**Background**
Growers of orchards, terraces and small wet fields can't bring a tractor sprayer in, and knapsack spraying is slow and exposes the worker. They need a four-rotor crop-spraying drone that one person can bring in a farm vehicle. A specialist maker will sell it through dealers, who also stock parts and repair it.

**Goals**
- Carry 10 L (10 kg) of spray and empty it within one flight.
- Fly 12 minutes on a charge.
- Treat a strip about 3 m wide, at up to 3.5 bar.
- Give total thrust of at least 1.7 times the take-off weight, for gusts.
- Follow rows by satellite with a true heading, sense obstacles ahead and behind, and show the pilot the view ahead.
- Fold by hand, without tools and with propellers on, into 850 x 850 x 700 mm.
- Let the user refill and change batteries without tools.

**Constraints**
- Take-off mass: 30 kg at most.
- Survive a level landing at 4 g with a full tank, and a 50 N knock on anything that stands out.
- Work at 0 to 40 °C in dust, rain and pesticide mist, and be rinsed afterwards.
- Use the dealers' batteries: two 22.2 V, 16 Ah packs in series, each 76 x 190 x 65 mm and 2.1 kg, with QS8 plugs.
- Use their clamp-on anti-drip nozzle bodies for 15 mm lances, with fan tips.
- Volume: 1,000 a year. Factory cost without batteries: 2,400 US dollars at most.
- The maker assembles light farm equipment by hand. It has no composite workshop, and every mould or die must pay for itself at this volume.

---

## What the aircraft must lift and survive

I plan 15.5 kg dry and 25.5 kg at take-off, but size at the 30 kg limit, which is 294 N or 73.5 N a rotor. For strength I take 150 N on each rotor.

With 700 mm from centre to rotor, that load makes 150 N x 322 mm = 48 N m at the fold and 150 N x 544 mm = 82 N m at the outer edge of the arm's clamps. A 4 g landing puts 294 N under each of four legs.

## Large propellers, folded sideways

| Choice | Taken | Rejected, and why |
|---|---|---|
| Propeller | 787 mm on a 1,400 mm diagonal | 610 mm: hover power rises as 787/610, from 3.3 to 4.3 kW. The 710 Wh then last 10 minutes |
| Fold | Sideways, 135° | Downward: the nozzle tip, 427 mm from the hinge, sweeps into the skid |
| Frame | Aluminium plate and tube | Carbon is lighter, but must be bought in against the cost aim. The 30 kg limit leaves room for aluminium |
| Batteries | On the tank's deck, toward the tail | In front: they would add to the filler's forward weight |

The rotors stand 990 mm apart, which leaves 203 mm between discs. Four rotors cannot ride out a lost motor, and the aircraft then falls. The flight controller is therefore set to stop the other three at once, and to hold every flight inside a satellite fence, at no more than 6 m/s and 20 m above the lowest ground nearby. A fall from there lasts 2.0 s. With half a second to notice the failure it carries 6 x 2.5 = 15 m, so the fence is drawn at least 20 m from people. Both settings are to be tested before release.

## An arm that folds under a screw sleeve

The inner arm is a 40 mm square at the root, so two clamps hold it from turning. Keys between them pass its bending to both body plates. At 82 N m the drafted nylon section sees about 17 MPa. The clamps are 42 mm apart, so the outer one takes 2.1 kN at most, or 1.05 kN on each M4 bolt.

Beyond the hinge runs a 40 x 1 mm aluminium tube. At the hinge's collar, 150 N x 272 mm over 1,170 mm³ gives 35 MPa.

The hinge pin lies inside a nylon sleeve with a Tr 52 x 3 thread. The sleeve draws two ring faces together, then unscrews and slides out along the tube. Hand torque cannot preload the faces against 48 N m, so the sleeve must share the bending. If it carried all of it, it would see about 12 MPa. Wear and play here need testing.

## Direct drive above a sealed controller

| Each rotor | Needed | Available |
|---|---|---|
| Hover at 26.9 kg: 66 N, 2,750 rpm | 2.5 N m | 2.8 N m continuous |
| Hover at 30 kg | 2.5 x 73.5/66 = 2.8 N m | 2.8 N m, no margin; if it overheats in a test at 40 °C, the stator must grow |
| Full thrust: 140 N, 4,000 rpm | 5.2 N m | 5.2 N m at 55 A |

A motor wound for 100 rpm/V gives 0.095 N m an ampere, so no gears are needed. Two sealed 6000 bearings carry the shaft. The stator hub is also the pod's lid, sealed by an O-ring, and the controller below it sheds heat through a pad into the casting.

An 80 g blade pulls about 2.5 kN at 4,000 rpm. I estimate 53 MPa in the root beside its brass eye, to be proved by a spin test. Glass-filled nylon blades suit the cost aim but are heavy. I put their flutter above 5,300 rpm, still to be tested.

## Tank, legs and spray

The polyethylene tank hangs between four splayed 20 x 1 mm legs. Pegged saddles grip the legs and screw into blind inserts, so the tank wall stays whole. A snout brings the 88 mm filler opening out in front of the body. The camera hangs about 80 mm above its rear edge, so it is filled from ahead.

In the 4 g landing a leg bends by 294 N x 142 mm = 42 N m at its socket. Over 256 mm³, with the tube's end ground to 19.9 mm, that makes 163 MPa.

A bought diaphragm pump gives 5 L/min at 3.5 bar: 29 W of hydraulic power from a 60 W motor. Four 015 tips, one under each rotor, pass about 0.6 L/min each, so the tank empties in about 4 minutes. The drop tubes stay dry, with the hose inside.

## Materials and processes at 1,000 a year

| Pieces | Material | Process, and what it asks |
|---|---|---|
| Canopy, skirt | ASA | Injection moulded; 1.5° draft, side cores for the arm windows |
| Plates, clamp halves | 6061-T6 | Laser cut, and the clamp halves drilled for their bolts; tabs and slots locate them |
| Battery tray, camera brackets | 5052-H32 | Laser cut and bent |
| Inner arms, sleeves, saddles, tees, blades | PA6-GF30 | Injection moulded; sleeves threaded on the lathe |
| Hinges, pods, leg sockets | A380 | Die cast; one leg socket fits all four corners |
| Arm tubes, legs, skids | 6061-T6 | Sawn; arm tubes and legs drilled in jigs |
| Bells, stator hubs, spacers | 6061-T6 | Turned; seats that must run true share one chucking |
| Blade holders | 7075-T6 | Milled from bar |
| Tank | HDPE | Rotation moulded in one piece in a two-part mould, with loose pins for the inserts' pockets; deck bands step up so it releases |
| Caps | PP | Moulded, then threaded |
| Boots, grommets | EPDM | Pressed in shut moulds |

Stators, magnet rings, bearings, pump, nozzles, radars, antennas, camera and flight controller are bought. The power board and the four motor controllers are boards laid out for this aircraft.

## Leads and hoses across the fold

Each arm carries a 12 AWG pair and a signal lead inside. A coil in the outer tube holds 50 mm of slack, of which folding takes up to 37 mm. Grommets at both ends keep the pull off the connections. The 8 mm spray hose is tied under the arm, where a leak stays outside.

## Building and repairing it

The bottom plate is fitted with leg sockets and electronics, then lowered into the skirt. Inner arms go in through the windows, and the top plate closes the clamps. Hinges, tubes and pods follow outward, then legs, tank, pump and radars. Batteries, canopy and propellers come last.

A dealer reaches the electronics in the body through four canopy screws. Once the flow meter is pulled out of its push-in elbow, the outlet cap unscrews to clean the strainer. In the field a pack is unstrapped, lifted over the tray's 12 mm rear lip and drawn out behind.

## Check against the brief

| Target | Verdict |
|---|---|
| 10 L | To be tested on the first moulding; estimated 11.4 L to the brim |
| Empty in one flight | Met by the ratings: about 4 minutes |
| 12 minutes | To be tested: 710 Wh / 3.3 kW = 12.9 minutes at 26.9 kg drains the packs flat; keeping a fifth back leaves 10.3. The emptying tank helps: sprayed out, it hovers on about 1.6 kW, so 12 minutes that begin with 4 of spraying take about 380 Wh. Whether a full tank must stay up that long is to be asked of the buyer; if so, the take-off mass must fall to about 24 kg |
| 3 m strip | To be tested in the rotors' wash |
| 3.5 bar | Met at the pump, by its rating; the pressure left at the tips, after hoses and anti-drip valves, is to be tested |
| Thrust 1.7 times weight | 4 x 140 / 294 = 1.9 at 30 kg; to be tested on a stand |
| Take-off mass 30 kg | Planned 25.5 kg; the aluminium and solid blades may make it 27.7 kg. To be weighed |
| Row following, sensing, view | Two antennas 382 mm apart, two radars and a nose camera fitted; to be tested |
| Folded size | Met: about 745 x 720 x 581 mm with blades |
| Folding, filling, batteries by hand | Filling and batteries met: screw cap, straps and plugs. Folding to be tested: the front left nozzle's valve points away from the folded aircraft, because half a turn round it would end within 1 mm of the tank's snout, and a large moulding would touch it. The half-turn leaves the flat fan in its line. The nozzle body now passes the snout by about 6 mm, of which a tank moulded 1 per cent large takes about 3 |
| 4 g landing | To be tested: the leg's 163 MPa lies under the 240 MPa yield of 6061-T6, but its peg hole, the sockets and the 2 mm plate need proof |
| 50 N knock | To be tested: at the antenna's top it puts 50 N x 44 mm over 5.4 mm³ = 407 MPa in the relief of the mast's stud. 7075-T6 yields near 500 MPa, but preload and notch must be added, and the stud thickened if they exceed it. The collar's grip on the arm, the nozzle sockets and the mounts of whip antennas, camera and radars need proof |
| Heat, wet and dust | To be tested: boots, gaskets and O-rings fitted, with a 4 mm breather in the floor; the motors' windings lie outside the pods' seals, and the packs and their plugs outside the body. EPDM swells in oil-based sprays, so the seals' rubber must be settled by soaking |
| Batteries, nozzle bodies | Batteries met: 191 mm between the tray's pads for 190 mm packs. The nozzle bodies fit the 15 mm drop tubes, but need a push-in inlet for 8 mm hose; whether the dealers' have one is still to be asked |
| 1,000 a year | Processes chosen for it; output to be tested |
| 2,400 dollars | Not costed; aluminium, the shared casting and moulded blades serve it. Quotes must also show whether each mould and die pays for itself |

Each motor branch has a 60 A fuse on the power board, beside its socket; without it a short there would rely on the packs' own. It carries the 55 A of full throttle, and is ordered to blow within 5 s at 150 A, which warms the 12 AWG pair by about 65 °C. How soon it blows at smaller currents, and whether it breaks the packs' full short-circuit current, are to be tested.

One more weak spot remains: the blade tips pass only 12 mm outside the satellite antennas in plan. The flex of arm and mast and the hinge's play must be worked out against that, and if they use it up, the masts moved inward and the arms' round necks lengthened to take their collars.

design.py (build123d, millimetres) builds the pieces and their assembly, and ends with product, the parts list, where each made piece names the folder of its shop programs. Its other words: bodies: what moves as one, the first standing still; joins: how the copies of a body hold; joints: a tree, each at 0 in the pose drawn; stops: copies that meet at the end of a range; cables: drawn only; order: each copy with the way it comes from, and how far; show: about six seconds of the product at work; carries: the load of its use; yearly: how many are made in a year; spec: the ratings, loads, sizes and flows of such a product; drives: what moves each axis; tools: tool points with their payload; balances: it walks, flies, swims or balances. Part 1 of 4:

FILE: design.py
"""Four-rotor crop sprayer, 10 L: folding arms, four direct-drive pods, a diaphragm pump and four nozzles."""

import functools
import math
from collections import namedtuple

from build123d import *


# ---------------------------------------------------------------- layout
WHEELBASE = 1400
ROTOR_R = WHEELBASE / 2
ARM_Z = 455
ARM_ANGLES = (-45, 45, 135, 225)  # front right, rear right, rear left, front left
HOLDER_ANGLES = (52, 134, 37, 122)
BLADE_SETS = (4, 10, 0, 2)
HANDS = (-1, 1, -1, 1)  # 1 turns anticlockwise seen from above
VALVE_ANGLES = (180, 215, -55, 180)  # where each nozzle's valve points, from +x
DRAFT = 1.5
CORE_DRAFT = 0.6
CLEAR = {3: 3.4, 4: 4.5, 5: 5.5, 6: 6.6}
PITCH = {3: 0.5, 4: 0.7, 5: 0.8, 6: 1.0}

# ---------------------------------------------------------------- body shells
BODY_X, BODY_Y, BODY_DIAGONAL = 154, 175, 170.5  # half sizes at the seam
SKIRT_Z, SHELL_WALL = 414, 2
SEAM_Z, SEAM_NOSE_Z, SEAM_KNEE_Y = 487, 506, -87
SEAM_BAND = 4  # upright band of the canopy above the seam
LIP_T, LIP_PLAY, LIP_H, NOSE_LIP = 1.5, 0.2, 3, (72, 6)  # the canopy laps over the skirt; at the nose, over this half width, it reaches lower
SEAM_GASKET, SEAM_GAP = 2, 1.4  # a sponge strip on the skirt's rim, free and squeezed
RIDGE_FOOT = (62, 0, 530)
RIDGE_HALF, RIDGE_Z, RIDGE_BROW, RIDGE_TAIL_Z = 50, 541, (-138, 527), 509
NOSE_HALF = 65
DENT = ((95, -12), (113, 44), (141, 62), (141, -8), (124, -44))  # finger dents in the canopy's flanks
DENT_DEPTH = 3
LUG_Y, LUG_Z, LUG_W, LUG_T = 55, 479, 14, 4.6  # canopy lugs
WINDOW_W, WINDOW_H = 66, 49  # arm windows behind the boots
BOOT_W, BOOT_H, BOOT_T, BOOT_LEAD, BOOT_LEAD_D = 74, 54, 4, (27, 8), 3
SKIRT_BOSSES = [(x, y) for x in (-52, 52) for y in (-151, 151)]
LEAD_HOLE, LEAD_HOLE_D = (0, -84), 26  # in the floor, for the leads of the pump and the sensors
BREATHER, BREATHER_D = (0, -140), 4  # an open hole in the floor, in the lee of the tank: it gives the barometer the outside pressure, and drains the body
FLOOR_WAYS = {"front radar": (-5, 6, 3.5), "rear radar": (5, 6, 3.5), "pump plus": (3, -7, 2.5), "pump minus": (8, -2, 2.5), "pump speed": (0, 0, 2), "flow": (-3, -7, 2.5), "level": (-8, -2, 2.5)}  # x, y and size
TAIL_Z, TAIL_HOLE_D, BATTERY_LEAD_D, BATTERY_LEAD_X = 446, 22, 6, 4.5  # the battery leads enter by the tail
LEG_SLOT, LEG_SLOT_OFF, LEG_GASKET, LEG_GASKET_HOLE = (45, 28), 8.5, (51, 36, 4), (25.8, 23.8)  # the leg sockets pass the floor, and squeeze each gasket by about 1 mm all round
WHIP_Z, SMA, SMA_WASHER = 441, (6.35, 0.706), (6.5, 10, 0.6)  # SMA: 1/4-36 UNS
CAMERA_Z, CAMERA_SCREW_X, CAMERA_LUG_HALF, CAMERA_PIVOT = 440, 48, 20, 14
LAMP_X, LENS_DROP, CAMERA_FACE = 35, 9, 52

# ---------------------------------------------------------------- core
PLATE_X, PLATE_Y, PLATE_DIAGONAL = 140, 160, 163
BOTTOM_Z, BOTTOM_T, TOP_T = 428, 2, 2
DECK_Z = BOTTOM_Z + BOTTOM_T
TOP_Z = 2 * ARM_Z - DECK_Z
TOP_OPENING = (108, 124, 96)
CLAMP_RS, CLAMP_T, CLAMP_HALF, CLAMP_BOLT, CLAMP_GAP = (110, 152), 8, 31.5, 26, 0.3
TAB_W, TAB_H, TAB_PLAY = 14, 1.9, 0.25  # each half of a clamp stands in a slot of its plate
BOARD_HALF, BOARD_DIAGONAL, BOARD_T, STANDOFF_H = 62, 72, 2, 10
BOARD_Z = BOTTOM_Z + STANDOFF_H
BOARD_HOLES = [(x, y) for x in (-55, 55) for y in (-17, 17)]
SOCKET_R = 58  # the motor sockets, on the diagonals
FUSE, FUSE_PLACES = (8, 12, 5), [(x, y) for x in (-55.5, 55.5) for y in (-30, 30)]  # one beside each motor socket
BATTERY_PADS, AUX_PADS, AUX_PITCH, XT60_PITCH = (10, 48), (12, -52), 5, 7.2  # for the leads on the power board
VOLTS, MOTOR_AMPS = 44.4, 55
PAD, PAD_CORNER = (46, 34, 3), 3
MODULES = {"power": (-27, -126, 90), "receiver": (27, -126, 90), "rtk": (106, 0, 90), "hub": (-106, 0, 90)}
UNIT_SIZES = {"flight": (72, 48, 17), "power": (54, 38, 13), "receiver": (52, 38, 14), "rtk": (66, 48, 22), "hub": (60, 42, 14)}
UNIT_PORTS = {  # what is plugged into each unit's two ends
    "flight": (("front left", "power", "hub", "rear left"), ("front right", "receiver", "rtk", "rear right")),
    "power": ((), ("supply", "flight")),
    "receiver": (("camera",), ("right antenna", "flight", "left antenna")),
    "rtk": (("flight",), ("right antenna", "left antenna")),
    "hub": (("front radar", "rear radar", "pump speed", "flow", "level"), ("flight",)),
}

# ---------------------------------------------------------------- arms
ROOT_R, ROOT_SIDE, ROOT_CORNER = 102, 40, 4
TAPER_FROM, TAPER_TO, NECK_D = 180, 262, 42
ROOT_BORE, ROOT_BORE_CORNER, CORES_MEET, NECK_BORE = 35.2, 2.5, 248, 34
KEY_H, KEY_HALVES = 2, (15.5, 12)  # the keys over and under the root: height, and half width at foot and top
LEAD_D, SIGNAL_D, GRIP_T, GRIP_FLANGE, GRIP_SQUEEZE = 4.5, 2.5, 6, 2, 0.8  # the leads in an arm, and the rubber grommets that grip them
ROOT_WAYS, POD_WAYS = ((4, 6), (-4, 6), (0, -8)), ((3.5, -4.5), (-3.5, -4.5), (0, -9.3))  # where red, black and signal pass them
COIL_FROM, COIL_TO, COIL_R, COIL_TURNS = 420, 620, 12, 2  # the leads' slack in the outer tube: 50 mm, of which the fold takes up to 37
SPIGOT_TO = 342
HINGE_R, PIN_Y, PIN_D, KNUCKLE_R, FOLD = 378, 17, 5, 5.5, 135  # the pin lies under the sleeve
LUG_FROM, LUG_TO, CHEEK_Z, PIN_L = 2, 8, 8.2, 26  # the outer half's two lugs lie between the inner half's cheeks
BULKHEAD, CABLE_WAY_D = (9, 13), 21
TUBE_D, TUBE_WALL = 40, 1
BARREL_D, COLLAR_FROM, COLLAR_SCREW_X = 48, -76, -56
COLLAR_FLATS, SCREW_SEAT = (46, 11), (23.5, 9)  # the eight flats at the collar's mouth: across, and long; the screws' seats: from the axis, and long
BOND_GAP, TUBE_SEAT_D = 0.2, TUBE_D + 0.25  # the glue line round the inner arm, and the bored seat of the tube
STOP_RING = (-46, -41, 53)
LOCK_THREAD, LOCK_PITCH, LOCK_DEPTH, LOCK_FLANK, LOCK_FROM, LOCK_TURNS = 52, 3, 1.75, 15, -35, 4  # Tr 52 x 3
LOCK_TO = LOCK_FROM + (LOCK_TURNS + 1) * LOCK_PITCH
LOCK_RIDGE, LOCK_GROOVE, LOCK_PLAY, LOCK_RELIEF = 0.95, 1.2, 0.2, 3
SEAL_X, SEAL_RING, SEAL_GROOVE = -38, (49, 2), (49.4, 2.9)  # the sleeve squeezes the ring by a fifth
SHOULDER_X, OUTER_COLLAR_D, OUTER_COLLAR_TO, TUBE_SCREW_X = 23, 45, 50, 18
COLLAR_LEAD_IN = 3.3  # at 20 degrees: it lifts the sleeve off the tube
SLEEVE_FROM, SLEEVE_TO, SLEEVE_D, SLEEVE_FLUTES = -40.5, 28, 58, 36
TUBE_FROM, TUBE_TO = HINGE_R + BULKHEAD[1], ROTOR_R - 51
OUTER_TIE_R, TIE_W, HOSE_D = 550, 3.6, 8
INNER_TIE_RS, HOSE_DIP = (282, 289, 289, 282), (20, 5.5)  # on each side of a rear tie, the hose dips under a collar: how far along, and how deep
MAST_R, MAST_D, MAST_FOOT, MAST_TOP, PUCK_D, PUCK_H = 270, 6, 31, 82, 48, 44
MAST_COLLAR_T = 10

# ---------------------------------------------------------------- pods, about the rotor axis at the arm's height
POD_D, POD_FLOOR, POD_RIM, POD_WALL = 94, -20, 11, 2.2
POD_CLAMP_FROM, POD_CLAMP_D, POD_EAR = -110, 45, (-107, -82, 31.5)
POD_BOLTS = [(x, y) for x in (-100, -89) for y in (-26.5, 26.5)]
POD_EAR_T, CAP_GAP, CAP_EAR_TOP = 7, 0.5, 6
POD_LEAD = (-7, 17.5)  # height and size of the cable hole
POD_PEG_X, POD_PEG_D = -95, 6  # a peg in the clamp stands in a hole under the tube, and sets the rotor's axis upright
HUB_SCREW_R, HUB_SCREW_SEAT, HUB_Z, HUB_D, HUB_T = 40, 1, 7, 89.8, 4
POD_SEAT_D, POD_SEAT_STOCK, HUB_SEAL, HUB_GROOVE = 90, 0.3, (87, 1.5), (87.6, 2)  # the pod's bored mouth squeezes the lid's ring by a fifth
DROP_SCREW_R, ESC_SCREW_R, ESC_SCREW_ANGLES, ESC_Z, ESC_D, ESC_T = 15, 37, (25, 110, -110, -25), -13.5, 84, 1.6
ESC_FLAT, ESC_NOTCH = -38, 10  # the controller board clears the grommet and the four pillars
ESC_SUPPLY, ESC_SIGNAL, LAMP_SOCKET = (-26, 4.6), (-34.5, 0), (-33, -16)  # on the controller board
PHASE_X, PHASE_PITCH, PHASE_PLUG, PHASE_SOCKET_H = 30.5, 7, (22, 8), 9  # the motor plugs into its controller as the lid goes on
GAP_PAD_X, GAP_PAD, PEDESTAL_Z = 9, (26, 34, 1.25), -14.5  # under the controller's transistors
STATOR_D, STATOR_BORE, STATOR_Z, STATOR_H, STATOR_TEETH = 81, 32, 21, 18, 36
BEARING = (10, 26, 8)  # 6000-2RS with C3 play
BEARING_ZS = (10, 32)
BEARING_PRESS, BEARING_PLAY = 0.018, 0.08  # N7 seats for C3 bearings, tight to 80 C and bonded besides; the spacer is short by the pair's end play
RING_FROM, RING_TO, RING_BORE, MAGNETS = 12, 49, 90, 40
BELL_TOP, BELL_BOSS = 52, (44, 44)
BELL_SPIGOT, BELL_SPIGOT_WALL, BELL_PRESS = 7, 2.5, 0.06  # pressed into the magnet ring
SHAFT_HEAD, SHAFT_END = (14, 50, 54), 3
HOLDER_SCREWS = [(x, y) for x in (-10, 10) for y in (-15, 15)]
PIVOT_X, ROOT_D, BLADE_ROOT_T, HOLDER_W, HOLDER_T, HOLDER_LUG_T, WASHER_T = 36, 27, 12, 24, 8, 4, 0.5
POST = (44.4, 22, 2)
BLADE_Z = BELL_TOP + HOLDER_T + WASHER_T + BLADE_ROOT_T / 2
EYE, EYE_WAIST = (8, 16), (15.5, 3)  # a brass eye, moulded into the root and keyed by its waist; the nylon loops round it
BUSH_D, WAVE_FITTED = EYE[0] - 0.05, 1.5  # the pivot's bush, and the wave spring that presses on the upper washer from a free height of 2.5
STRAP_Z, STRAP_T = BLADE_Z + BLADE_ROOT_T / 2 + WASHER_T + WAVE_FITTED, 3
PROPELLER_D = 787  # 31 inches
BLADE_L, TIP_R = PROPELLER_D / 2 - PIVOT_X, 12
# From the pivot: span, leading edge, trailing edge, thickness, pitch angle, rise, and how much of the root's full section is left. The rise lets the spin's pull offset the lift's bending.
# A blade of 80 g pulls 1.2 kN in hover and 2.5 kN at 4000 rpm, which makes 25 and 53 MPa at the eye. It is solid and thick inboard, which keeps flutter above 5300 rpm.
BLADE_ROWS = ((-16, 13.7, -13.7, 14, 0, 0, 1), (-10, 13.7, -13.7, 14, 0, 0, 1), (-4, 13.7, -13.7, 14, 0, 0, 1), (1, 13.3, -13.3, 12, 0, 0, 1), (6, 11.8, -11.8, 7.2, 0, 0, 1), (11, 11.4, -11.4, 5.7, 1, 0, 1),
              (22, 13.5, -14.5, 5.9, 6, 0.25, 0.8), (36, 17, -22, 6, 14, 0.6, 0.4), (54, 21, -32, 6.2, 21, 1.1, 0.1), (76, 24, -39, 6.2, 22, 1.7, 0), (105, 26, -38, 6, 20, 2.5, 0),
              (145, 26, -33, 5.5, 17.5, 3.5, 0), (193, 24, -28, 4.8, 15, 4.7, 0), (240, 21, -22, 4, 13, 5.9, 0), (284, 18, -17, 3.1, 11.5, 7.1, 0), (321, 15, -13, 2.4, 10.5, 8.1, 0),
              (BLADE_L + 1, 10.5, -9, 1.8, 10, 9, 0))
DROP_D, DROP_WALL, DROP_FROM, DROP_TO = 15, 1.5, -44, -220
HOSE_BORE, HOSE_BEND_Z, HOSE_BEND_R, HOSE_LEAN, HOSE_SLOT = 5, -114, 25, 45, (-98, 20, 8.4)  # the nozzle's hose leaves the drop tube by a slot
COUPLER_AT, COUPLER_HALF, COUPLER_D = 52, 17, 13  # along that hose from its bend
DROP_SOCKET_D, DROP_SOCKET_TO, DROP_FLANGE = 21, -72, (38, 3)
VALVE_Z, NOZZLE_CAP_Z, NOZZLE_TIP_Z = -231, -250, -281

# ---------------------------------------------------------------- landing gear
SKID_X, SKID_Z, SKID_HALF, LEG_Y, SPLAY = 275, 25, 295, 70, 21.5
LEG_D, LEG_WALL = 20, 1
LEG_L = (BOTTOM_Z - SKID_Z) / math.cos(math.radians(SPLAY))
LEG_TOP_X = SKID_X - LEG_L * math.sin(math.radians(SPLAY))
FOAM_D, FOAM_BORE, FOAM_L, FOAM_EDGE = 50, LEG_D - 0.6, 198, 6
TEE_HALF, TEE_UP, TEE_WALL, TEE_GAP, TEE_CROSS, TEE_EAR = 26, 52, 3, 0.2, 40, 18
LEG_SOCKET_D, LEG_SOCKET_L, LEG_FLANGE_T, LEG_BOLT_DROP = 25, 46, 7, 35
LEG_END_D, LEG_END_L = LEG_D - 0.1, LEG_SOCKET_L + 2  # ground to enter the socket whatever the tube's size
SADDLE_W, SADDLE_SCREW, SADDLE_FOOT, SADDLE_GAP = 22, 18, 4.5, 0.5
PEG_D = 5  # a saddle's peg in its leg
M4_WASHER = (4.3, 9, 0.8)
TANK_SADDLE_S, RADAR_S, SPLITTER_S = 286, 100, 356  # along the leg from the skid
PUMP_S, PUMP_SIDE, PUMP_OFF, PUMP_SADDLE_SS = 84, 12, 29, (104, 160)
PUMP_FEET = [(x, z) for x in (-30, 30) for z in (34, 62)]
MOUNT_T = 5
RADAR_AT, RADAR_SIZE, RADAR_LID, RADAR_GLAND = (-83, 8), (66, 86, 20), 11, 14
RADAR_BAR, RADAR_LUG = 38, 36  # two lugs on the far side, and a flange with three screws toward the leg
RADAR_HOLES = [(-RADAR_BAR, -RADAR_LUG), (-RADAR_BAR, RADAR_LUG), *[(RADAR_BAR, k * RADAR_LUG) for k in (-1, 0, 1)]]
COVER_SIZE, COVER_T, COVER_SCREW_X, COVER_PITCH = (64, 52), 2, 20, 20  # over each radar's clamp
COVER_SCREWS = [(COVER_SCREW_X, RADAR_AT[1] + k * COVER_PITCH) for k in (-1, 0, 1)]

# ---------------------------------------------------------------- tank
TANK_TOP, TANK_BELT, TANK_HIP, TANK_BOTTOM = 324, 262, 232, 158
TANK_HALF, TANK_FRONT, TANK_REAR, TANK_WALL, TANK_EDGE, TANK_BLEND = 171, -162, 140, 3, 9, 4
SNOUT_HALF, FILLER_TILT, FILLER_AT, FILLER_RISE = 62, 12, (0, -235, 327), 45
AIR_WAY_HALF, AIR_WAY_DROP, AIR_WAY_EDGE, AIR_WAY_BLEND = 15, 29, 6, 2  # a hollow bridge behind the neck, this far under the cap's top, lets the air under the deck out to the filler and its vent
Cap = namedtuple("Cap", "d height thread play flutes flute_d")  # thread: over the neck's ridge; play: a side, for a neck that is moulded 1 per cent large
FILLER_LID, OUTLET_LID, CAP_TOP_T, FLUTE_DEPTH = Cap(114, 26, 108, 0.6, 24, 30), Cap(45, 21, 40, 0.4, 12, 16), 2.5, 0.7
NECK_PITCH, NECK_RIDGE, NECK_CREST, NECK_FLANK, NECK_TURNS, NECK_LEAD_IN = 5, 2.5, 1, 20, 2, 10  # both necks' threads, which the caps overlap by 2 mm
CAP_GROOVE, CAP_RELIEF, CAP_RELIEF_Z = 1.2, 4, -9  # the caps' threads are turned after moulding and end in a relief
FILLER_BORE, OUTLET_BORE = 88, 22
VENT_Y, VENT_D = -33, 12
OUTLET_Y, OUTLET_Z = -130, 120
GASKET_T, GASKET_SQUEEZE = 3, 0.9  # closed-cell EPDM sponge, which a hand squeezes by this much
LITRE_ZS, TICK_LENGTHS, TICK_W, TICK_H = (215, 226, 236, 245, 255, 264, 273, 283, 293), (30, 16) * 4 + (80,), 1.5, 0.5  # 2 to 10 L on both flanks; the long line is full
# The deck's bands step up toward the middle, and not down, so that a two-part mould leaves them
BAND_HALVES, BAND_STEP, BAND_FRONT, BAND_REAR = (90, 60, 24), 2, -146, -4
DECK_NUT_X, DECK_NUT_YS, NUT_FLANGE = 116, (-82, -35, 55, 100), SADDLE_GAP
NUT_D, NUT_L, NUT_THREAD = 9, 9.5, 8.5  # blind inserts in closed pockets, so that the wall stays whole
TRAY_HALF, TRAY_T, TRAY_LIPS, TRAY_LIP_HALF, TRAY_PLAY = 88, 2, (25, 12), 70, 0.5  # the packs stop at the front lip and drop in ahead of the rear one
BATTERY, BATTERY_Y, STRAP_YS = (76, 190, 65), 102, (28, 122)
LIP_PAD, LIP_PAD_ZS = (130, 3, 7), (5, 17)  # sponge between the lips and the packs
TRAY_Y = [BATTERY_Y + s * (BATTERY[1] / 2 + TRAY_PLAY + LIP_PAD[1] + TRAY_T) for s in (-1, 1)]
TRAY_SPACER = (4.3, 9, 3)  # leaves room to thread and draw the straps under the tray
TRAY_Z = TANK_TOP + NUT_FLANGE + TRAY_SPACER[2]

# ---------------------------------------------------------------- frames
UPRIGHT = (Align.CENTER, Align.CENTER, Align.MIN)
ARMS = [Rot(0, 0, a) * Pos(0, 0, ARM_Z) for a in ARM_ANGLES]
HINGES = [arm * Pos(HINGE_R, 0, 0) for arm in ARMS]
PODS = [arm * Pos(ROTOR_R, 0, 0) for arm in ARMS]
ROTORS = [pod * Rot(0, 0, h - a) for pod, h, a in zip(PODS, HOLDER_ANGLES, ARM_ANGLES)]
NOZZLES = [pod * Rot(0, 0, v - a) for pod, v, a in zip(PODS, VALVE_ANGLES, ARM_ANGLES)]
BLADES = [[rotor * Rot(0, 0, end) * Pos(PIVOT_X, 0, BLADE_Z) * Rot(0, 0, way * off) for end, way in ((0, 1), (180, -1))] for rotor, off in zip(ROTORS, BLADE_SETS)]
MASTS = [arm * Pos(MAST_R, 0, 0) for arm in ARMS[1:3]]
SIDES = [Rot(0, 0, a) * Pos(SKID_X, 0, SKID_Z) * Rot(0, -SPLAY, 0) for a in (0, 180)]  # z up the legs, x outward
LEGS = [side * Pos(0, y, 0) for side in SIDES for y in (-LEG_Y, LEG_Y)]  # in the order of the arms
FACING = [Rot(0, 0, 0), Rot(0, 0, 180)]
PUMP = LEGS[0] * Pos(PUMP_SIDE, -LEG_D / 2 - MOUNT_T - PUMP_OFF, PUMP_S)
RADAR_LEGS = [LEGS[k] * Pos(0, 0, RADAR_S) for k in (3, 1)]  # one looks ahead and one behind
RADARS = [leg * Pos(RADAR_AT[0], LEG_D / 2 + MOUNT_T, RADAR_AT[1]) for leg in RADAR_LEGS]
FILLER = Pos(FILLER_AT) * Rot(FILLER_TILT, 0, 0)
OUTLET = Pos(0, OUTLET_Y, OUTLET_Z)


def wall_at(angle, reach, z, side=0):
    """On the skirt's leaning wall that faces this way: x outward, z up the wall."""
    return Rot(0, 0, angle) * Pos(reach + (z - SEAM_Z) * math.tan(math.radians(DRAFT)), side, z) * Rot(0, DRAFT, 0)


NOSE, TAIL = wall_at(-90, BODY_Y, CAMERA_Z), wall_at(90, BODY_Y, TAIL_Z)
WHIPS = [wall_at(a, BODY_X, WHIP_Z) for a in (0, 180)]
LUGS = [wall_at(a, BODY_X, LUG_Z, y) for a in (0, 180) for y in (-LUG_Y, LUG_Y)]
OUTWARD = Rot(0, 90, 0)  # turns a screw's head toward +x


def point(frame, x=0, y=0, z=0):
    return tuple(round(v, 3) + 0.0 for v in (frame * Pos(x, y, z)).position)


def way(frame, x=0, y=0, z=0):
    return tuple(round(v, 6) + 0.0 for v in ((frame * Pos(x, y, z)).position - frame.position).normalized())


def polar(r, count, start=0):
    return [(r * math.cos(a), r * math.sin(a)) for a in (math.radians(start + 360 * k / count) for k in range(count))]


def slope(degrees):
    return math.tan(math.radians(degrees))


# Each arm clamp has two bolts: the one beside a leg goes into that leg's socket, the other into a pressed nut.
CLAMP_BOLTS = [point(arm, r, side)[:2] for arm in ARMS for r in CLAMP_RS for side in (-CLAMP_BOLT, CLAMP_BOLT)]
NUT_BOLTS = [(x, y) for x, y in CLAMP_BOLTS if abs(x) < abs(y)]
SOCKET_SCREWS = [(x, math.copysign(2 * LEG_Y, y) - y) for x, y in CLAMP_BOLTS if abs(x) > abs(y)]
HUB_SCREWS, DROP_SCREWS, ESC_SCREWS = polar(HUB_SCREW_R, 4, 45), polar(DROP_SCREW_R, 4, 45), [polar(ESC_SCREW_R, 1, a)[0] for a in ESC_SCREW_ANGLES]
PHASE_PADS = [(PHASE_X, k * PHASE_PITCH) for k in (-1, 0, 1)]

# ---------------------------------------------------------------- features
# A drilled hole: its mouth, the way in, size and depth; tap: the thread's depth; sink: the countersink's size.
Bore = namedtuple("Bore", "at along d depth tap sink", defaults=(0, 0))
DOWN, UP = (0, 0, -1), (0, 0, 1)


def turned(*profile, axis=Axis.Z):
    """A solid of revolution from (radius, z) corners, or from (x, radius) corners about X."""
    with BuildPart() as part:
        with BuildSketch(Plane.XZ) as section:
            Polygon(*profile, align=None)
        revolve(section.sketch, axis=axis)
    return part.part


def rod(start, along, d, length):
    return Solid.make_cylinder(d / 2, length, Plane(origin=start, z_dir=along))


def helix(root, crest, width, flank, pitch, turns, draft=0):
    """The turns of a right-hand thread about Z, rising from +x at z = 0: a trapezoid that is so wide at its crest, and reaches a little behind its root."""
    back = root + math.copysign(0.5, root - crest)
    half = width / 2 + abs(crest - back) * slope(flank)
    with BuildPart() as turn:
        with BuildSketch(Plane.XZ):
            Polygon((back, -half), (crest + width * slope(draft), -width / 2), (crest, width / 2), (back, half), align=None)
        sweep(path=Helix(pitch, pitch, crest), is_frenet=True)
    return [Pos(0, 0, k * pitch) * turn.part for k in range(turns)]


def bores(holes):
    """What the drill takes away; threads are plain, at the major diameter."""
    cuts = []
    for h in holes:
        r, core = h.d / 2, (h.d - PITCH[h.d] if h.tap else h.d) / 2
        mouth = [(h.sink / 2, -1), (h.sink / 2, 0), (r, h.sink / 2 - r)] if h.sink else [(r, -1)]
        thread = [(r, h.tap), (core, h.tap)] if h.tap else []
        cuts.append(Plane(origin=h.at, z_dir=h.along) * turned((0, -1), *mouth, *thread, (core, h.depth), (0, h.depth + core / slope(59))))
    return cuts


def tapered(sketch, z0, z1, draft=DRAFT):
    """The sketch at height z0, drawn to z1 and growing smaller by the draft."""
    with BuildPart() as part:
        extrude(Pos(0, 0, z0) * sketch, amount=abs(z1 - z0), dir=(0, 0, z1 - z0), taper=draft)
    return part.part


def outline(corners, radius=0):
    with BuildSketch() as sketch:
        Polygon(*corners, align=None)
        if radius:
            fillet(sketch.vertices(), radius)
    face = sketch.face()
    return Sketch([face if face.normal_at().Z > 0 else -face])


def oblong(width, height, radius, x=0, y=0):
    return outline([(x + i * width / 2, y + j * height / 2) for i, j in ((1, -1), (1, 1), (-1, 1), (-1, -1))], radius)


def octagon(half_x, half_y, diagonal, radius=0):
    reach = diagonal * math.sqrt(2)
    right = [(reach - half_y, -half_y), (half_x, half_x - reach), (half_x, reach - half_x), (reach - half_y, half_y)]
    return outline(right + [(-x, -y) for x, y in right], radius)


def facet(a, b, c, inside):
    """The plane through three corners, facing away from a point inside."""
    a, b, c = Vector(a), Vector(b), Vector(c)
    normal = (b - a).cross(c - a).normalized()
    return Plane(origin=a, z_dir=normal if normal.dot(a - Vector(inside)) > 0 else -normal)


def both(planes):
    """These planes and their mirror images, left and right."""
    return [Plane(origin=(s * p.origin.X, p.origin.Y, p.origin.Z), z_dir=(s * p.z_dir.X, p.z_dir.Y, p.z_dir.Z)) for p in planes for s in (1, -1)]


def faceted(planes, inset=0, radius=0):
    """The solid behind all these planes, smaller by inset all round, with rounded edges."""
    with BuildPart() as part:
        Box(900, 900, 1400)
        for plane in planes:
            split(bisect_by=plane.offset(-inset - radius), keep=Keep.BOTTOM)
        if radius:
            offset(amount=radius, kind=Kind.ARC)
    return part.part


# ================================================================ body shells
def walls(lean, z=SEAM_Z):
    """The eight sides of the body; a positive lean closes them in toward the top."""
    reaches = (BODY_X, BODY_DIAGONAL, BODY_Y, BODY_DIAGONAL) * 2
    return [Plane(origin=point(Rot(0, 0, 45 * k), r, 0, z), z_dir=way(Rot(0, 0, 45 * k), 1, 0, slope(lean))) for k, r in enumerate(reaches)]


def above_seam(lift=0):
    """All that lies over the seam, which climbs toward the nose."""
    climb = (SEAM_NOSE_Z - SEAM_Z) / (BODY_Y + SEAM_KNEE_Y)
    with BuildPart() as part:
        with BuildSketch(Plane.YZ.offset(-300)):
            Polygon((-300, SEAM_Z + lift + climb * (300 + SEAM_KNEE_Y)), (SEAM_KNEE_Y, SEAM_Z + lift), (300, SEAM_Z + lift), (300, 700), (-300, 700), align=None)
        extrude(amount=600, dir=(1, 0, 0))
    return part.part


def rim_walls():
    """The canopy's sides: each rises from one edge of the skirt's rim, and leans in."""
    sides, rim = walls(-DRAFT), []
    level, climb = Plane.XY.offset(SEAM_Z), facet((0, SEAM_KNEE_Y, SEAM_Z), (1, SEAM_KNEE_Y, SEAM_Z), (0, -BODY_Y, SEAM_NOSE_Z), (0, 0, 0))
    for k, side in enumerate(sides):
        edge = side.intersect(climb if side.z_dir.Y < -0.5 else level)
        lean = Vector(way(Rot(0, 0, 45 * k), -slope(DRAFT), 0, 1))
        rim.append(facet(edge.position, edge.position + edge.direction, edge.position + lean, (0, 0, SEAM_Z)))
    return rim


def canopy_side():
    """All that lies over the canopy's lower edge."""
    half, low = NOSE_LIP
    nose = faceted([*both([Plane((half, 0, SEAM_NOSE_Z - low), z_dir=(1, 0, -1))]), Plane((0, SEAM_KNEE_Y - 30, 0), z_dir=(0, 1, 0)), Plane.XY.offset(SEAM_NOSE_Z + 40)])
    return above_seam(-LIP_H) + (above_seam(-low) & nose)


def canopy_rebate():
    """The room inside the lip, for the skirt's rim and its gasket."""
    return faceted([*rim_walls(), Plane((0, 0, SEAM_Z - 20), z_dir=DOWN), Plane.XY.offset(RIDGE_Z)], -LIP_PLAY) - above_seam(SEAM_GAP)


def flank_facets():
    crease, inside = SEAM_Z + SEAM_BAND, (0, 0, SEAM_Z)
    front, rear = (BODY_X, SEAM_KNEE_Y, crease), (BODY_X, -SEAM_KNEE_Y, crease)
    nose, tail = (NOSE_HALF, -BODY_Y, SEAM_NOSE_Z + SEAM_BAND), (NOSE_HALF, BODY_Y, crease)
    flanks = [facet(RIDGE_FOOT, front, rear, inside), facet(RIDGE_FOOT, front, nose, inside), facet(RIDGE_FOOT, rear, tail, inside)]
    return flanks, [facet(RIDGE_FOOT, (RIDGE_HALF, 0, RIDGE_Z), end, inside) for end in (nose, tail)]


def dent(hand, grow):
    """A five-sided finger dent in one flank."""
    flank = flank_facets()[0][0]
    rim = [Vector(x, y, flank.origin.Z - (x - flank.origin.X) * flank.z_dir.X / flank.z_dir.Z) for x, y in DENT]
    middle = sum(rim, Vector()) / len(rim)
    planes = [Plane(origin=middle - flank.z_dir * DENT_DEPTH, z_dir=-flank.z_dir), Plane(origin=middle + flank.z_dir * 5, z_dir=flank.z_dir)]
    for a, b in zip(rim, rim[1:] + rim[:1]):
        inward = flank.z_dir.cross(b - a).normalized()
        planes.append(facet(a, b, a + inward * math.copysign(1, inward.dot(middle - a)) - flank.z_dir * 0.8, middle))
    return faceted(both(planes)[hand::2], -grow)


@functools.cache
def canopy_skin(inset=0):
    """A raised ridge between two faceted flanks."""
    line = [(-BODY_Y, SEAM_NOSE_Z + SEAM_BAND), RIDGE_BROW, (0, RIDGE_Z), (BODY_Y, RIDGE_TAIL_Z)]
    roof = [facet((0, *a), (1, *a), (0, *b), (0, 0, SEAM_Z)) for a, b in zip(line, line[1:])]
    floor = Plane(origin=(0, 0, SEAM_Z - 20 - 2 * inset), z_dir=DOWN)
    rim = [wall.offset(0 if inset else LIP_PLAY + LIP_T) for wall in rim_walls()]
    with BuildPart() as part:
        for sides in flank_facets():
            add(faceted(rim + roof + both(sides) + [floor], inset))
        for hand in (0, 1):
            add(dent(hand, inset), mode=Mode.SUBTRACT)
    return part.part


def canopy_moulding():
    with BuildPart() as part:
        add(canopy_skin())
        add(canopy_skin(SHELL_WALL), mode=Mode.SUBTRACT)
        add(canopy_side(), mode=Mode.INTERSECT)
        add(canopy_rebate(), mode=Mode.SUBTRACT)
        for lug in LUGS:  # they reach down inside the skirt and locate the canopy
            with BuildPart(mode=Mode.PRIVATE) as tongue:
                for z, thin in ((-5, 0.9), (17, -0.1)):
                    with BuildSketch(Plane.XY.offset(z)):
                        with Locations((-SHELL_WALL - 0.05 - (LUG_T - thin) / 2, 0)):
                            Rectangle(LUG_T - thin, LUG_W - thin)
                loft()
                with Locations((-SHELL_WALL - 0.5, 0, SEAM_Z + SEAM_GAP - LUG_Z + 0.05)):
                    Box(2.4, LUG_W - 2, 8, align=UPRIGHT)
            add(lug * tongue.part & canopy_skin(SHELL_WALL / 2))
    return part.part


CANOPY_HOLES = [Bore(point(lug, -SHELL_WALL - 0.05), way(lug, -1), 4, LUG_T + 1) for lug in LUGS]


def make_canopy():
    with BuildPart() as part:
        add(canopy_moulding())
        add(bores(CANOPY_HOLES), mode=Mode.SUBTRACT)
    return part.part


@functools.cache
def skirt_skin(inset=0):
    floor, top = Plane(origin=(0, 0, SKIRT_Z), z_dir=DOWN), Plane(origin=(0, 0, SEAM_NOSE_Z + 20 + 2 * inset), z_dir=UP)
    with BuildPart() as part:
        add(faceted(walls(-DRAFT) + [floor, top], inset))
        fillet(part.faces().sort_by(Axis.Z)[0].edges(), 3 - inset)
    return part.part


def arm_window(angle, reach=0):
    """The window for one arm; reach draws it on outward, as the side core that forms it."""
    with BuildPart() as part:
        with BuildSketch(Plane.YZ.offset(-SHELL_WALL)):
            RectangleRounded(WINDOW_W, WINDOW_H, 4)
        extrude(amount=SHELL_WALL + 1 + reach)
    return wall_at(angle, BODY_DIAGONAL, ARM_Z) * part.part


def make_canopy_gasket():
    with BuildPart() as part:
        add(skirt_skin() & above_seam())
        add([skirt_skin(SHELL_WALL), above_seam(SEAM_GASKET)], mode=Mode.SUBTRACT)
    return part.part


LEG_SLOTS = [Rot(0, 0, a) * Pos(LEG_TOP_X + LEG_SLOT_OFF, y, 0) for a in (0, 180) for y in (-LEG_Y, LEG_Y)]


def skirt_floor_holes():
    """Slots for the leg sockets, a hole for the leads and the breather."""
    with BuildPart() as part:
        with BuildSketch(Plane.XY.offset(SKIRT_Z - 1)):
            with Locations(*LEG_SLOTS):
                SlotOverall(*LEG_SLOT)
            with Locations(LEAD_HOLE):
                Circle(LEAD_HOLE_D / 2)
            with Locations(BREATHER):
                Circle(BREATHER_D / 2)
        extrude(amount=SHELL_WALL + 1)
    return part.part


LEG_GASKET_HOLE_X = (BOTTOM_Z - SKIRT_Z + LEG_GASKET[2] / 2) * slope(SPLAY) - LEG_SLOT_OFF


def make_leg_gasket():
    """Stuck under the floor, it shuts a slot and hugs the leg's socket"""
    with BuildPart() as part:
        with BuildSketch():
            SlotOverall(*LEG_GASKET[:2])
            with Locations((LEG_GASKET_HOLE_X, 0)):
                SlotOverall(*LEG_GASKET_HOLE, mode=Mode.SUBTRACT)
        extrude(amount=LEG_GASKET[2])
    return part.part


def skirt_moulding():
    with BuildPart() as part:
        add(skirt_skin())
        add(above_seam(), mode=Mode.SUBTRACT)
        add(skirt_skin(SHELL_WALL), mode=Mode.SUBTRACT)
        floor = SKIRT_Z + SHELL_WALL
        with Locations(*SKIRT_BOSSES):
            add(turned((0, floor - 0.5), (3.4, floor - 0.5), (3.2, BOTTOM_Z), (1.25, BOTTOM_Z), (1.12, floor + 2), (0, floor + 2)))
        for width, length, x, y in ((1.3, 250, -52, 0), (1.3, 250, 52, 0), (260, 1.3, 0, -40), (260, 1.3, 0, 40)):  # floor ribs
            add(tapered(oblong(width, length, 0, x, y), floor - 0.5, floor + 4, 1))
        add(skirt_floor_holes(), mode=Mode.SUBTRACT)
        add([arm_window(a) for a in ARM_ANGLES], mode=Mode.SUBTRACT)
    return part.part


SKIRT_HOLES = ([Bore(point(lug), way(lug, -1), CLEAR[3], SHELL_WALL + 1) for lug in LUGS]
               + [Bore(point(whip), way(whip, -1), SMA_WASHER[0], SHELL_WALL + 1) for whip in WHIPS] + [Bore(point(TAIL), way(TAIL, -1), TAIL_HOLE_D, SHELL_WALL + 1)]
               + [Bore(point(NOSE, 0, y), way(NOSE, -1), CLEAR[3], SHELL_WALL + 1) for y in (-CAMERA_SCREW_X, CAMERA_SCREW_X)])


def make_skirt():
    with BuildPart() as part:
        add(skirt_moulding())
        add(bores(SKIRT_HOLES), mode=Mode.SUBTRACT)
    return part.part


def make_arm_boot():
    """Seals the arm's window: z points out along the arm, and its back leans with the wall."""
    wall = Plane.XY.rotated((DRAFT, 0, 0))
    with BuildPart() as part:
        with BuildSketch(wall):
            RectangleRounded(BOOT_W, BOOT_H, 6)
        extrude(amount=BOOT_T)
        fillet(part.faces().sort_by(Axis.Z)[-1].edges(), 2)
        with BuildSketch(wall):
            RectangleRounded(WINDOW_W + 0.8, WINDOW_H + 0.8, 4)
        extrude(amount=-SHELL_WALL - 1.5)
        with BuildSketch():
            RectangleRounded(ROOT_SIDE - 2, ROOT_SIDE - 2, ROOT_CORNER)  # it is stretched over the arm
            with Locations((-BOOT_LEAD[0], BOOT_LEAD[1]), (BOOT_LEAD[0], BOOT_LEAD[1])):  # for the camera's and the masts' leads
                Circle(BOOT_LEAD_D / 2)
        extrude(amount=10, both=True, mode=Mode.SUBTRACT)
    return part.part


def make_blanking_plug():
    """It shuts a boot's spare hole from inside"""
    r, length = BOOT_LEAD_D / 2 + 0.2, BOOT_T + SHELL_WALL + 1.5
    with BuildPart() as part:
        add(turned((0, -1), (r + 1, -1), (r + 1, 0), (r, 0), (r, length - 0.5), (r - 0.5, length), (0, length)))
    return part.part


BRACKET_T, BRACKET_H, BRACKET_TO, BRACKET_EAR = 1.5, 16, 58, 20


def make_camera_bracket():
    """An angle: its leg lies on the nose along y, and its ear stands out along x."""
    with BuildPart() as part:
        with BuildSketch() as section:
            ear = CAMERA_LUG_HALF
            Polygon((0, ear), (BRACKET_EAR, ear), (BRACKET_EAR, ear + BRACKET_T), (BRACKET_T, ear + BRACKET_T), (BRACKET_T, BRACKET_TO), (0, BRACKET_TO), align=None)
            fillet(section.vertices().sort_by_distance((0, ear, 0))[0], 2 * BRACKET_T)
            fillet(section.vertices().sort_by_distance((BRACKET_T, ear + BRACKET_T, 0))[0], BRACKET_T)
        extrude(amount=BRACKET_H / 2, both=True)
        add([rod((-1, CAMERA_SCREW_X, 0), (1, 0, 0), CLEAR[3], 4), rod((CAMERA_PIVOT, ear - 1, 0), (0, 1, 0), CLEAR[3], 4)], mode=Mode.SUBTRACT)
    return part.part


# ================================================================ core
def tab_slots():
    with BuildSketch() as slots:
        with Locations([Rot(0, 0, a) * Pos(r, 0) for a in ARM_ANGLES for r in CLAMP_RS]):
            Rectangle(CLAMP_T + TAB_PLAY, TAB_W + TAB_PLAY)
    return slots.sketch


def bottom_plate_face():
    with BuildSketch() as sketch:
        add(octagon(PLATE_X, PLATE_Y, PLATE_DIAGONAL, 6))
        with Locations(*[p for p in CLAMP_BOLTS if p not in NUT_BOLTS], *SOCKET_SCREWS):
            Circle(CLEAR[4] / 2, mode=Mode.SUBTRACT)
        with Locations(*NUT_BOLTS):
            Circle(5.4 / 2, mode=Mode.SUBTRACT)  # for the M4 self-clinching nuts
        with Locations(*BOARD_HOLES):
            Circle(4.2 / 2, mode=Mode.SUBTRACT)  # for the M3 standoffs
        with Locations(*SKIRT_BOSSES):
            Circle(CLEAR[3] / 2, mode=Mode.SUBTRACT)
        with Locations(LEAD_HOLE):
            Circle(LEAD_HOLE_D / 2 + 4, mode=Mode.SUBTRACT)
        add(tab_slots(), mode=Mode.SUBTRACT)
        RectangleRounded(84, 100, 15, mode=Mode.SUBTRACT)
        with Locations((0, 106)):
            RectangleRounded(70, 72, 12, mode=Mode.SUBTRACT)
    return sketch.sketch


def make_bottom_plate():
    with BuildPart() as part:
        extrude(bottom_plate_face(), amount=BOTTOM_T)
    return part.part


def make_top_plate():
    with BuildPart() as part:
        with BuildSketch():
            add(octagon(PLATE_X, PLATE_Y, PLATE_DIAGONAL, 6))
            add([octagon(*TOP_OPENING, 10), tab_slots()], mode=Mode.SUBTRACT)
            with Locations(*CLAMP_BOLTS):
                Circle(CLEAR[4] / 2, mode=Mode.SUBTRACT)
        extrude(amount=TOP_T)
    return part.part


def arm_clamp_face():
    """Half of a clamp: y = 0 is the arm's axis, and the two halves stop short of each other."""
    height = TOP_Z - ARM_Z
    with BuildSketch() as sketch:
        add(oblong(2 * CLAMP_HALF, height - CLAMP_GAP / 2, 1, 0, height / 2 + CLAMP_GAP / 4))
        with Locations((0, height)):
            Rectangle(TAB_W, 2 * TAB_H)
        chamfer(sketch.vertices().group_by(Axis.Y)[-1], 0.6)
        RectangleRounded(ROOT_SIDE, ROOT_SIDE, ROOT_CORNER, mode=Mode.SUBTRACT)
        chamfer(sketch.vertices().sort_by_distance((0, 0, 0))[:2], 0.8)
    return sketch.sketch


ARM_CLAMP_HOLES = [Bore((x, TOP_Z - ARM_Z, CLAMP_T / 2), (0, -1, 0), CLEAR[4], TOP_Z - ARM_Z + 1) for x in (-CLAMP_BOLT, CLAMP_BOLT)]


def make_arm_clamp():
    with BuildPart() as part:
        extrude(arm_clamp_face(), amount=CLAMP_T)
        add(bores(ARM_CLAMP_HOLES), mode=Mode.SUBTRACT)
    return part.part


def make_power_board():
    with BuildPart() as part:
        with BuildSketch():
            add(octagon(BOARD_HALF, BOARD_HALF, BOARD_DIAGONAL))
            with Locations(*BOARD_HOLES):
                Circle(3.2 / 2, mode=Mode.SUBTRACT)
            with Locations([point(arm, SOCKET_R, side * XT60_PITCH / 2)[:2] for arm in ARMS for side in (-1, 1)]):
                Circle(4.5 / 2, mode=Mode.SUBTRACT)  # for the XT60 sockets' pins
            with Locations([(hand * AUX_PADS[0] + side * AUX_PITCH / 2, AUX_PADS[1]) for hand in (-1, 1) for side in (-1, 1)]):
                Circle(1.8 / 2, mode=Mode.SUBTRACT)  # and the XT30 sockets'
        extrude(amount=BOARD_T)
    return part.part


def make_motor_fuse():
    """It is soldered flat on the power board"""
    with BuildPart() as part:
        Box(*FUSE, align=UPRIGHT)
        chamfer(part.faces().sort_by(Axis.Z)[-1].edges(), 0.5)
    return part.part


def make_foam_pad():
    with BuildPart() as part:
        extrude(oblong(*PAD[:2], PAD_CORNER), amount=PAD[2])
    return part.part


def unit_port(unit, end, k):
    """The mouth of a unit's k-th socket in one end, in the unit's frame, with z outward."""
    length, width, height = UNIT_SIZES[unit]
    count = len(UNIT_PORTS[unit][end > 0])
    return Pos(end * length / 2, (k - (count - 1) / 2) * (width - 4) / count, height / 2) * Rot(0, 0, 90 * end) * Rot(90, 0, 0)


def make_module(unit):
    """A cased electronic unit, with a socket of its own for each lead."""
    length, width, height = UNIT_SIZES[unit]
    with BuildPart() as part:
        extrude(oblong(length, width, 2), amount=height)
        chamfer(part.faces().sort_by(Axis.Z)[-1].edges(), 1)
        for end, leads in zip((-1, 1), UNIT_PORTS[unit]):
            for k, lead in enumerate(leads):
                size = PLUG_SIZES[plug_kind(lead)]
                extrude(unit_port(unit, end, k) * keyed(size[0] - 2, size[1] - 2), amount=-7, mode=Mode.SUBTRACT)
    return part.part


def plug_kind(lead):
    return "Supply plug" if lead == "supply" else "Antenna plug" if lead.endswith("antenna") else "Signal plug"


def make_socket(length, width, height):
    """A keyed two-pole socket."""
    with BuildPart() as part:
        extrude(keyed(length, width), amount=height)
        extrude(Pos(0, 0, height) * keyed(length - 2, width - 2), amount=-7, mode=Mode.SUBTRACT)
    return part.part


def make_plug(length, width, height):
    """Its plug: the nose points down from z = 0."""
    with BuildPart() as part:
        extrude(keyed(length, width), amount=height)
        extrude(keyed(length - 1.96, width - 1.96), amount=-7)
    return part.part


def keyed(length, width):
    x, y, cut = length / 2, width / 2, width / 4
    return outline([(-x, -y), (x - cut, -y), (x, cut - y), (x, y - cut), (x - cut, y), (-x, y)])


XT30, XT60, QS8, BATTERY_PLUG_H = (10.2, 5.2), (15.5, 8.1), (35, 16), 28
PLUG_SIZES = {"Supply plug": (*XT30, 6), "Signal plug": (7, 5.5, 4), "Antenna plug": (6.5, 6.5, 4)}


def make_camera():
    """In the nose's frame: x forward."""
    with BuildPart() as part:
        with BuildSketch(Plane.YZ.offset(24)):
            with Locations((0, -LENS_DROP)):
                SlotOverall(110, 38)
        extrude(amount=CAMERA_FACE - 24)
        fillet(part.edges(), 2.5)
        with BuildSketch(Plane.YZ.offset(CAMERA_FACE - 9)):  # the seam of its front cover
            with Locations((0, -LENS_DROP)):
                SlotOverall(112, 40)
                SlotOverall(108.6, 36.6, mode=Mode.SUBTRACT)
        extrude(amount=0.8, mode=Mode.SUBTRACT)
        with BuildSketch(Plane.YZ.offset(CAMERA_FACE)):  # the face lies sunk between its rim and the three bezels
            with Locations((0, -LENS_DROP)):
                SlotOverall(104, 32)
                Circle(8, mode=Mode.SUBTRACT)
                with GridLocations(2 * LAMP_X, 0, 2, 1):
                    Circle(14, mode=Mode.SUBTRACT)
        extrude(amount=-1, mode=Mode.SUBTRACT)
        add(rod((CAMERA_FACE, 0, -LENS_DROP - 12), (-1, 0, 0), 3, 2.5), mode=Mode.SUBTRACT)
        with Locations((16.5, 0, 0)):
            Box(19, 2 * CAMERA_LUG_HALF, 16)
        add([rod((CAMERA_FACE - 3, y, -LENS_DROP), (1, 0, 0), d, 4) for y, d in ((-LAMP_X, 24), (0, 12), (LAMP_X, 24))], mode=Mode.SUBTRACT)
        add([rod((CAMERA_PIVOT, s * CAMERA_LUG_HALF, 0), (0, -s, 0), 3, 8) for s in (-1, 1)], mode=Mode.SUBTRACT)
    return part.part


def make_lens(d):
    with BuildPart() as part:
        Cylinder(d / 2, 4, align=UPRIGHT)
        fillet(part.edges().sort_by(Axis.Z)[-1], 1.5)
    return part.part


def make_whip_antenna():
    """An elbow whip on an SMA bulkhead thread: x outward."""
    with BuildPart() as part:
        add(turned((-9, 0), (-9, SMA[0] / 2), (0, SMA[0] / 2), (0, 4.5), (8, 4.5), (10, 5.5), (24, 5.5), (26, 4), (35, 4), (35, 0), axis=Axis.X))
        with Locations((35, 0, 0)):
            add(turned((0, 7), (4, 7), (5.5, 5), (5.5, -30), (4, -104), (2.5, -107), (0, -107)))
    return part.part


# ================================================================ arms
def square_to_round(x, side, corner=None):
    """A section across the arm: a square with round corners, or a circle split to match it."""
    half = side / 2
    if corner is None:
        ends = [Vector(x, half * math.cos(a), half * math.sin(a)) for a in (math.radians(90 * k + d) for k in range(4) for d in (-4, 0, 4, 45))]
        return Wire([Edge.make_three_point_arc(ends[k], ends[k + 1], ends[(k + 2) % 16]) for k in range(0, 16, 2)])
    flat, mid = half - corner, half - corner + corner * math.sqrt(0.5)
    ends = [Vector(x, *p).rotate(Axis.X, 90 * k) for k in range(4) for p in ((half, -flat), (half, 0), (half, flat), (mid, mid))]
    return Wire([Edge.make_three_point_arc(ends[k], ends[k + 1], ends[(k + 2) % 16]) if k % 4 else Edge.make_line(ends[k], ends[k + 2]) for k in range(0, 16, 2)])


def narrowed(size, length):
    """What is left of a core's width after this length of draft."""
    return size - 2 * length * slope(CORE_DRAFT)


ON_EDGE = Rot(45, 0, 0)  # the inner arm is moulded across its corners, so that its flats need no draft
SPIGOT_FROM = HINGE_R + COLLAR_FROM


def inner_arm_cores(past=0):
    """The two rooms in the inner arm: one drawn toward the root, one toward the hinge."""
    stations = [(ROOT_R - past, ROOT_BORE_CORNER), (TAPER_FROM, ROOT_BORE_CORNER), (CORES_MEET, None)]
    root = Solid.make_loft([ON_EDGE * square_to_round(x, narrowed(ROOT_BORE, x - ROOT_R), corner) for x, corner in stations], ruled=True)
    end = SPIGOT_TO + past
    return root, turned((CORES_MEET, 0), (CORES_MEET, NECK_BORE / 2), (end, narrowed(NECK_BORE, CORES_MEET - end) / 2), (end, 0), axis=Axis.X)

def inner_arm_moulding():
    with BuildPart() as part:
        sections = [square_to_round(ROOT_R, ROOT_SIDE, ROOT_CORNER), square_to_round(TAPER_FROM, ROOT_SIDE, ROOT_CORNER), square_to_round(TAPER_TO, NECK_D)]
        add(ON_EDGE * Solid.make_loft(sections, ruled=True))
        tip = narrowed(NECK_D, SPIGOT_TO - SPIGOT_FROM) / 2
        add(turned((TAPER_TO, 0), (TAPER_TO, NECK_D / 2), (SPIGOT_FROM, NECK_D / 2), (SPIGOT_TO - 0.6, tip), (SPIGOT_TO, tip - 0.6), (SPIGOT_TO, 0), axis=Axis.X))
        key_from, key_to = CLAMP_RS[0] + CLAMP_T / 2 + 0.1, CLAMP_RS[1] - CLAMP_T / 2 - 0.1
        (foot, top), half = KEY_HALVES, ROOT_SIDE / 2
        with BuildPart(mode=Mode.PRIVATE) as key:  # the keys lie between the clamps, and pass the arm's moment to both plates
            with BuildSketch(Plane.YZ.offset(key_from)):
                Polygon((-foot, half - 0.5), (foot, half - 0.5), (top, half + KEY_H), (-top, half + KEY_H), align=None)
            extrude(amount=key_to - key_from, dir=(1, 0, 0))
            chamfer(key.faces().sort_by(Axis.Z)[-1].edges().filter_by(Axis.Y), 0.6)
        add([ON_EDGE * Rot(side, 0, 0) * key.part for side in (0, 180)])
        add(list(inner_arm_cores(1)), mode=Mode.SUBTRACT)
    return part.part


RADIAL = [Rot(90 * k, 0, 0) for k in range(4)]
INNER_ARM_HOLES = [Bore(point(ON_EDGE * turn, HINGE_R + COLLAR_SCREW_X, 0, NECK_D / 2), way(ON_EDGE * turn, z=-1), CLEAR[3], 6) for turn in RADIAL]


def make_inner_arm():
    with BuildPart() as part:
        add(inner_arm_moulding())
        add(bores(INNER_ARM_HOLES), mode=Mode.SUBTRACT)
    return part.part


ACROSS = Rot(-90, 0, 0)  # z toward the pin's side
LEAF_FOOT = PIN_Y - KNUCKLE_R


def hinge_leaf(hand, foot):
    """A lug or a cheek of the knuckle, in plan."""
    root = BULKHEAD[0] + 1
    with BuildSketch() as sketch:
        add(outline([(0, foot + 0.3), (hand * root, foot), (hand * root, PIN_Y + root / slope(FOLD / 2)), (0, PIN_Y)]))
        with Locations((0, PIN_Y)):
            Circle(KNUCKLE_R)
    return sketch.sketch


def hinge_half(profile, hand, foot, low, high):
    """The barrel with its half of the knuckle, which lies between low and high over and under the axis. hand: -1 lies inboard of the joint's face, 1 outboard."""
    reach = 40
    with BuildPart() as part:
        add(turned(*profile, axis=Axis.X))
        add(hinge_mouth(hand), mode=Mode.SUBTRACT)
        add(ACROSS * tapered(oblong(2 * BULKHEAD[0] + 0.7, 2 * reach, 0), LEAF_FOOT + 19.5, LEAF_FOOT - 0.5, 1), mode=Mode.SUBTRACT)
        leaf = extrude(hinge_leaf(hand, foot), amount=reach, both=True, mode=Mode.PRIVATE) & rod((-reach, 0, 0), (1, 0, 0), BARREL_D, 2 * reach)
        add([leaf & Pos(0, 0, side * (low + high) / 2) * ACROSS * tapered(oblong(reach, high - low, 0), LEAF_FOOT - 2, reach, 1) for side in (-1, 1)])
        with BuildSketch():  # the bevels meet when the arm is folded
            near = KNUCKLE_R + 0.5
            Polygon((hand * near, PIN_Y + near / slope(FOLD / 2)), (hand * reach, PIN_Y + reach / slope(FOLD / 2)), (hand * near, PIN_Y + reach), align=None)
        extrude(amount=reach, both=True, mode=Mode.SUBTRACT)
        add(hinge_socket(hand), mode=Mode.SUBTRACT)
    return part.part


def hinge_mouth(hand):
    """The recess inside the ring face, as deep as the bulkhead."""
    return turned((0, 0), (0, 20.5), (hand * BULKHEAD[0], 20), (hand * BULKHEAD[0], 0), axis=Axis.X)


def hinge_socket(hand):
    """The cored seat for the inner arm or the tube, and the cable way through the bulkhead. Four ribs stop the inner arm where its holes meet the screws."""
    if hand < 0:
        mouth, end, d = COLLAR_FROM, -BULKHEAD[1], NECK_D + 2 * BOND_GAP
    else:
        mouth, end, d = OUTER_COLLAR_TO, BULKHEAD[1], TUBE_SEAT_D - 0.1  # it is bored afterwards
    floor, stop = narrowed(d, abs(end - mouth)), SPIGOT_TO - HINGE_R
    with BuildPart() as part:
        add(turned((mouth + hand, 0), (mouth + hand, d / 2 + 0.5), (mouth, d / 2 + 0.5), (mouth - hand * 0.5, d / 2), (end, floor / 2), (end, CABLE_WAY_D / 2 + 0.3),
                   (hand * BULKHEAD[0], CABLE_WAY_D / 2), (hand * BULKHEAD[0], 0), axis=Axis.X))
        if hand < 0:
            rib = Pos(0, 0, NECK_D / 2) * turned((stop, 0), (stop, 2.8), (end, 3.2), (end, 0), axis=Axis.X)
            add([ON_EDGE * turn * rib for turn in RADIAL], mode=Mode.SUBTRACT)
    return part.part


def collar_flat(height, start, end):
    """What a flat on top of the collar takes away: it runs out at both ends, and falls by a degree to both sides."""
    def section(y):
        low, wider = height - abs(y) * slope(1), abs(y) * slope(DRAFT)
        return Wire.make_polygon([(start - wider, y, low), (end + wider, y, low), (end + wider + 1.5, y, low + 1.5), (start - wider - 1.5, y, low + 1.5)])

    return Solid.make_loft([section(y) for y in (-8, 0, 8)], ruled=True)


LOCK_START = Pos(LOCK_FROM + 1.5, 0, 0) * OUTWARD  # where the ridge begins, on the mould's parting


def inner_hinge_casting():
    r, crest, ring, groove = BARREL_D / 2, LOCK_THREAD / 2, STOP_RING[2] / 2, SEAL_GROOVE[0] / 2
    seal_from, seal_to, root = SEAL_X - SEAL_GROOVE[1] / 2, SEAL_X + SEAL_GROOVE[1] / 2, crest - LOCK_DEPTH
    with BuildPart() as part:
        add(hinge_half([(COLLAR_FROM, 0), (COLLAR_FROM, r - 1.4), (COLLAR_FROM + 1.4, r), (STOP_RING[0], r), (STOP_RING[0] + 2, ring),
                        (STOP_RING[1], ring), (STOP_RING[1], crest), (seal_from, crest), (seal_from, groove), (seal_to, groove), (seal_to, crest), (LOCK_FROM - 0.7, crest),
                        (LOCK_FROM - 0.2, root), (LOCK_TO, root), (LOCK_TO + 1, r), (0, r), (0, 0)], -1, LEAF_FOOT - 1, CHEEK_Z, r))
        flat = collar_flat(COLLAR_FLATS[0] / 2, COLLAR_FROM - 1, COLLAR_FROM + COLLAR_FLATS[1])
        seat = collar_flat(SCREW_SEAT[0], COLLAR_SCREW_X - SCREW_SEAT[1] / 2, COLLAR_SCREW_X + SCREW_SEAT[1] / 2)
        add([Rot(22.5 + 45 * k, 0, 0) * flat for k in range(8)] + [turn * seat for turn in RADIAL], mode=Mode.SUBTRACT)
        add([LOCK_START * turn for turn in helix(root, crest, LOCK_RIDGE, LOCK_FLANK, LOCK_PITCH, LOCK_TURNS)])
    return part.part


def outer_hinge_casting():
    r, collar = BARREL_D / 2, OUTER_COLLAR_D / 2
    return hinge_half([(0, 0), (0, r), (SHOULDER_X, r), (SHOULDER_X + r - collar, collar), (OUTER_COLLAR_TO - COLLAR_LEAD_IN, collar), (OUTER_COLLAR_TO, collar - COLLAR_LEAD_IN * slope(20)),
                       (OUTER_COLLAR_TO, 0)], 1, LEAF_FOOT - 0.3, LUG_FROM, LUG_TO)


# The tips of these screws stand in holes of the inner arm and the tube, and back up the bond
INNER_HINGE_HOLES = [Bore(point(turn, COLLAR_SCREW_X, 0, SCREW_SEAT[0]), way(turn, z=-1), 3, 6, 4.7) for turn in RADIAL]
OUTER_HINGE_HOLES = [Bore(point(turn, TUBE_SCREW_X, 0, BARREL_D / 2), way(turn, z=-1), 3, 7, 5.5) for turn in RADIAL[::2]]
CHEEK_TOP = math.sqrt((BARREL_D / 2) ** 2 - (PIN_Y - PIN_D / 2) ** 2)
INNER_PIN_HOLE = Bore((0, PIN_Y, CHEEK_TOP), DOWN, PIN_D - 0.02, 2 * CHEEK_TOP + 2)
OUTER_PIN_HOLE = Bore((0, PIN_Y, LUG_TO), DOWN, PIN_D + 0.1, 2 * LUG_TO + 2)


def make_inner_hinge():
    with BuildPart() as part:
        add(inner_hinge_casting())
        add(bores([*INNER_HINGE_HOLES, INNER_PIN_HOLE]), mode=Mode.SUBTRACT)
    return part.part


def make_outer_hinge():
    with BuildPart() as part:
        add(outer_hinge_casting())
        add(rod((BULKHEAD[1], 0, 0), (1, 0, 0), TUBE_SEAT_D, OUTER_COLLAR_TO), mode=Mode.SUBTRACT)
        add(bores([*OUTER_HINGE_HOLES, OUTER_PIN_HOLE]), mode=Mode.SUBTRACT)
    return part.part


SLEEVE_PARTING = -35
SLEEVE_BORE, SLEEVE_ROOT = LOCK_THREAD / 2 - LOCK_DEPTH + 0.55, LOCK_THREAD / 2 + LOCK_PLAY
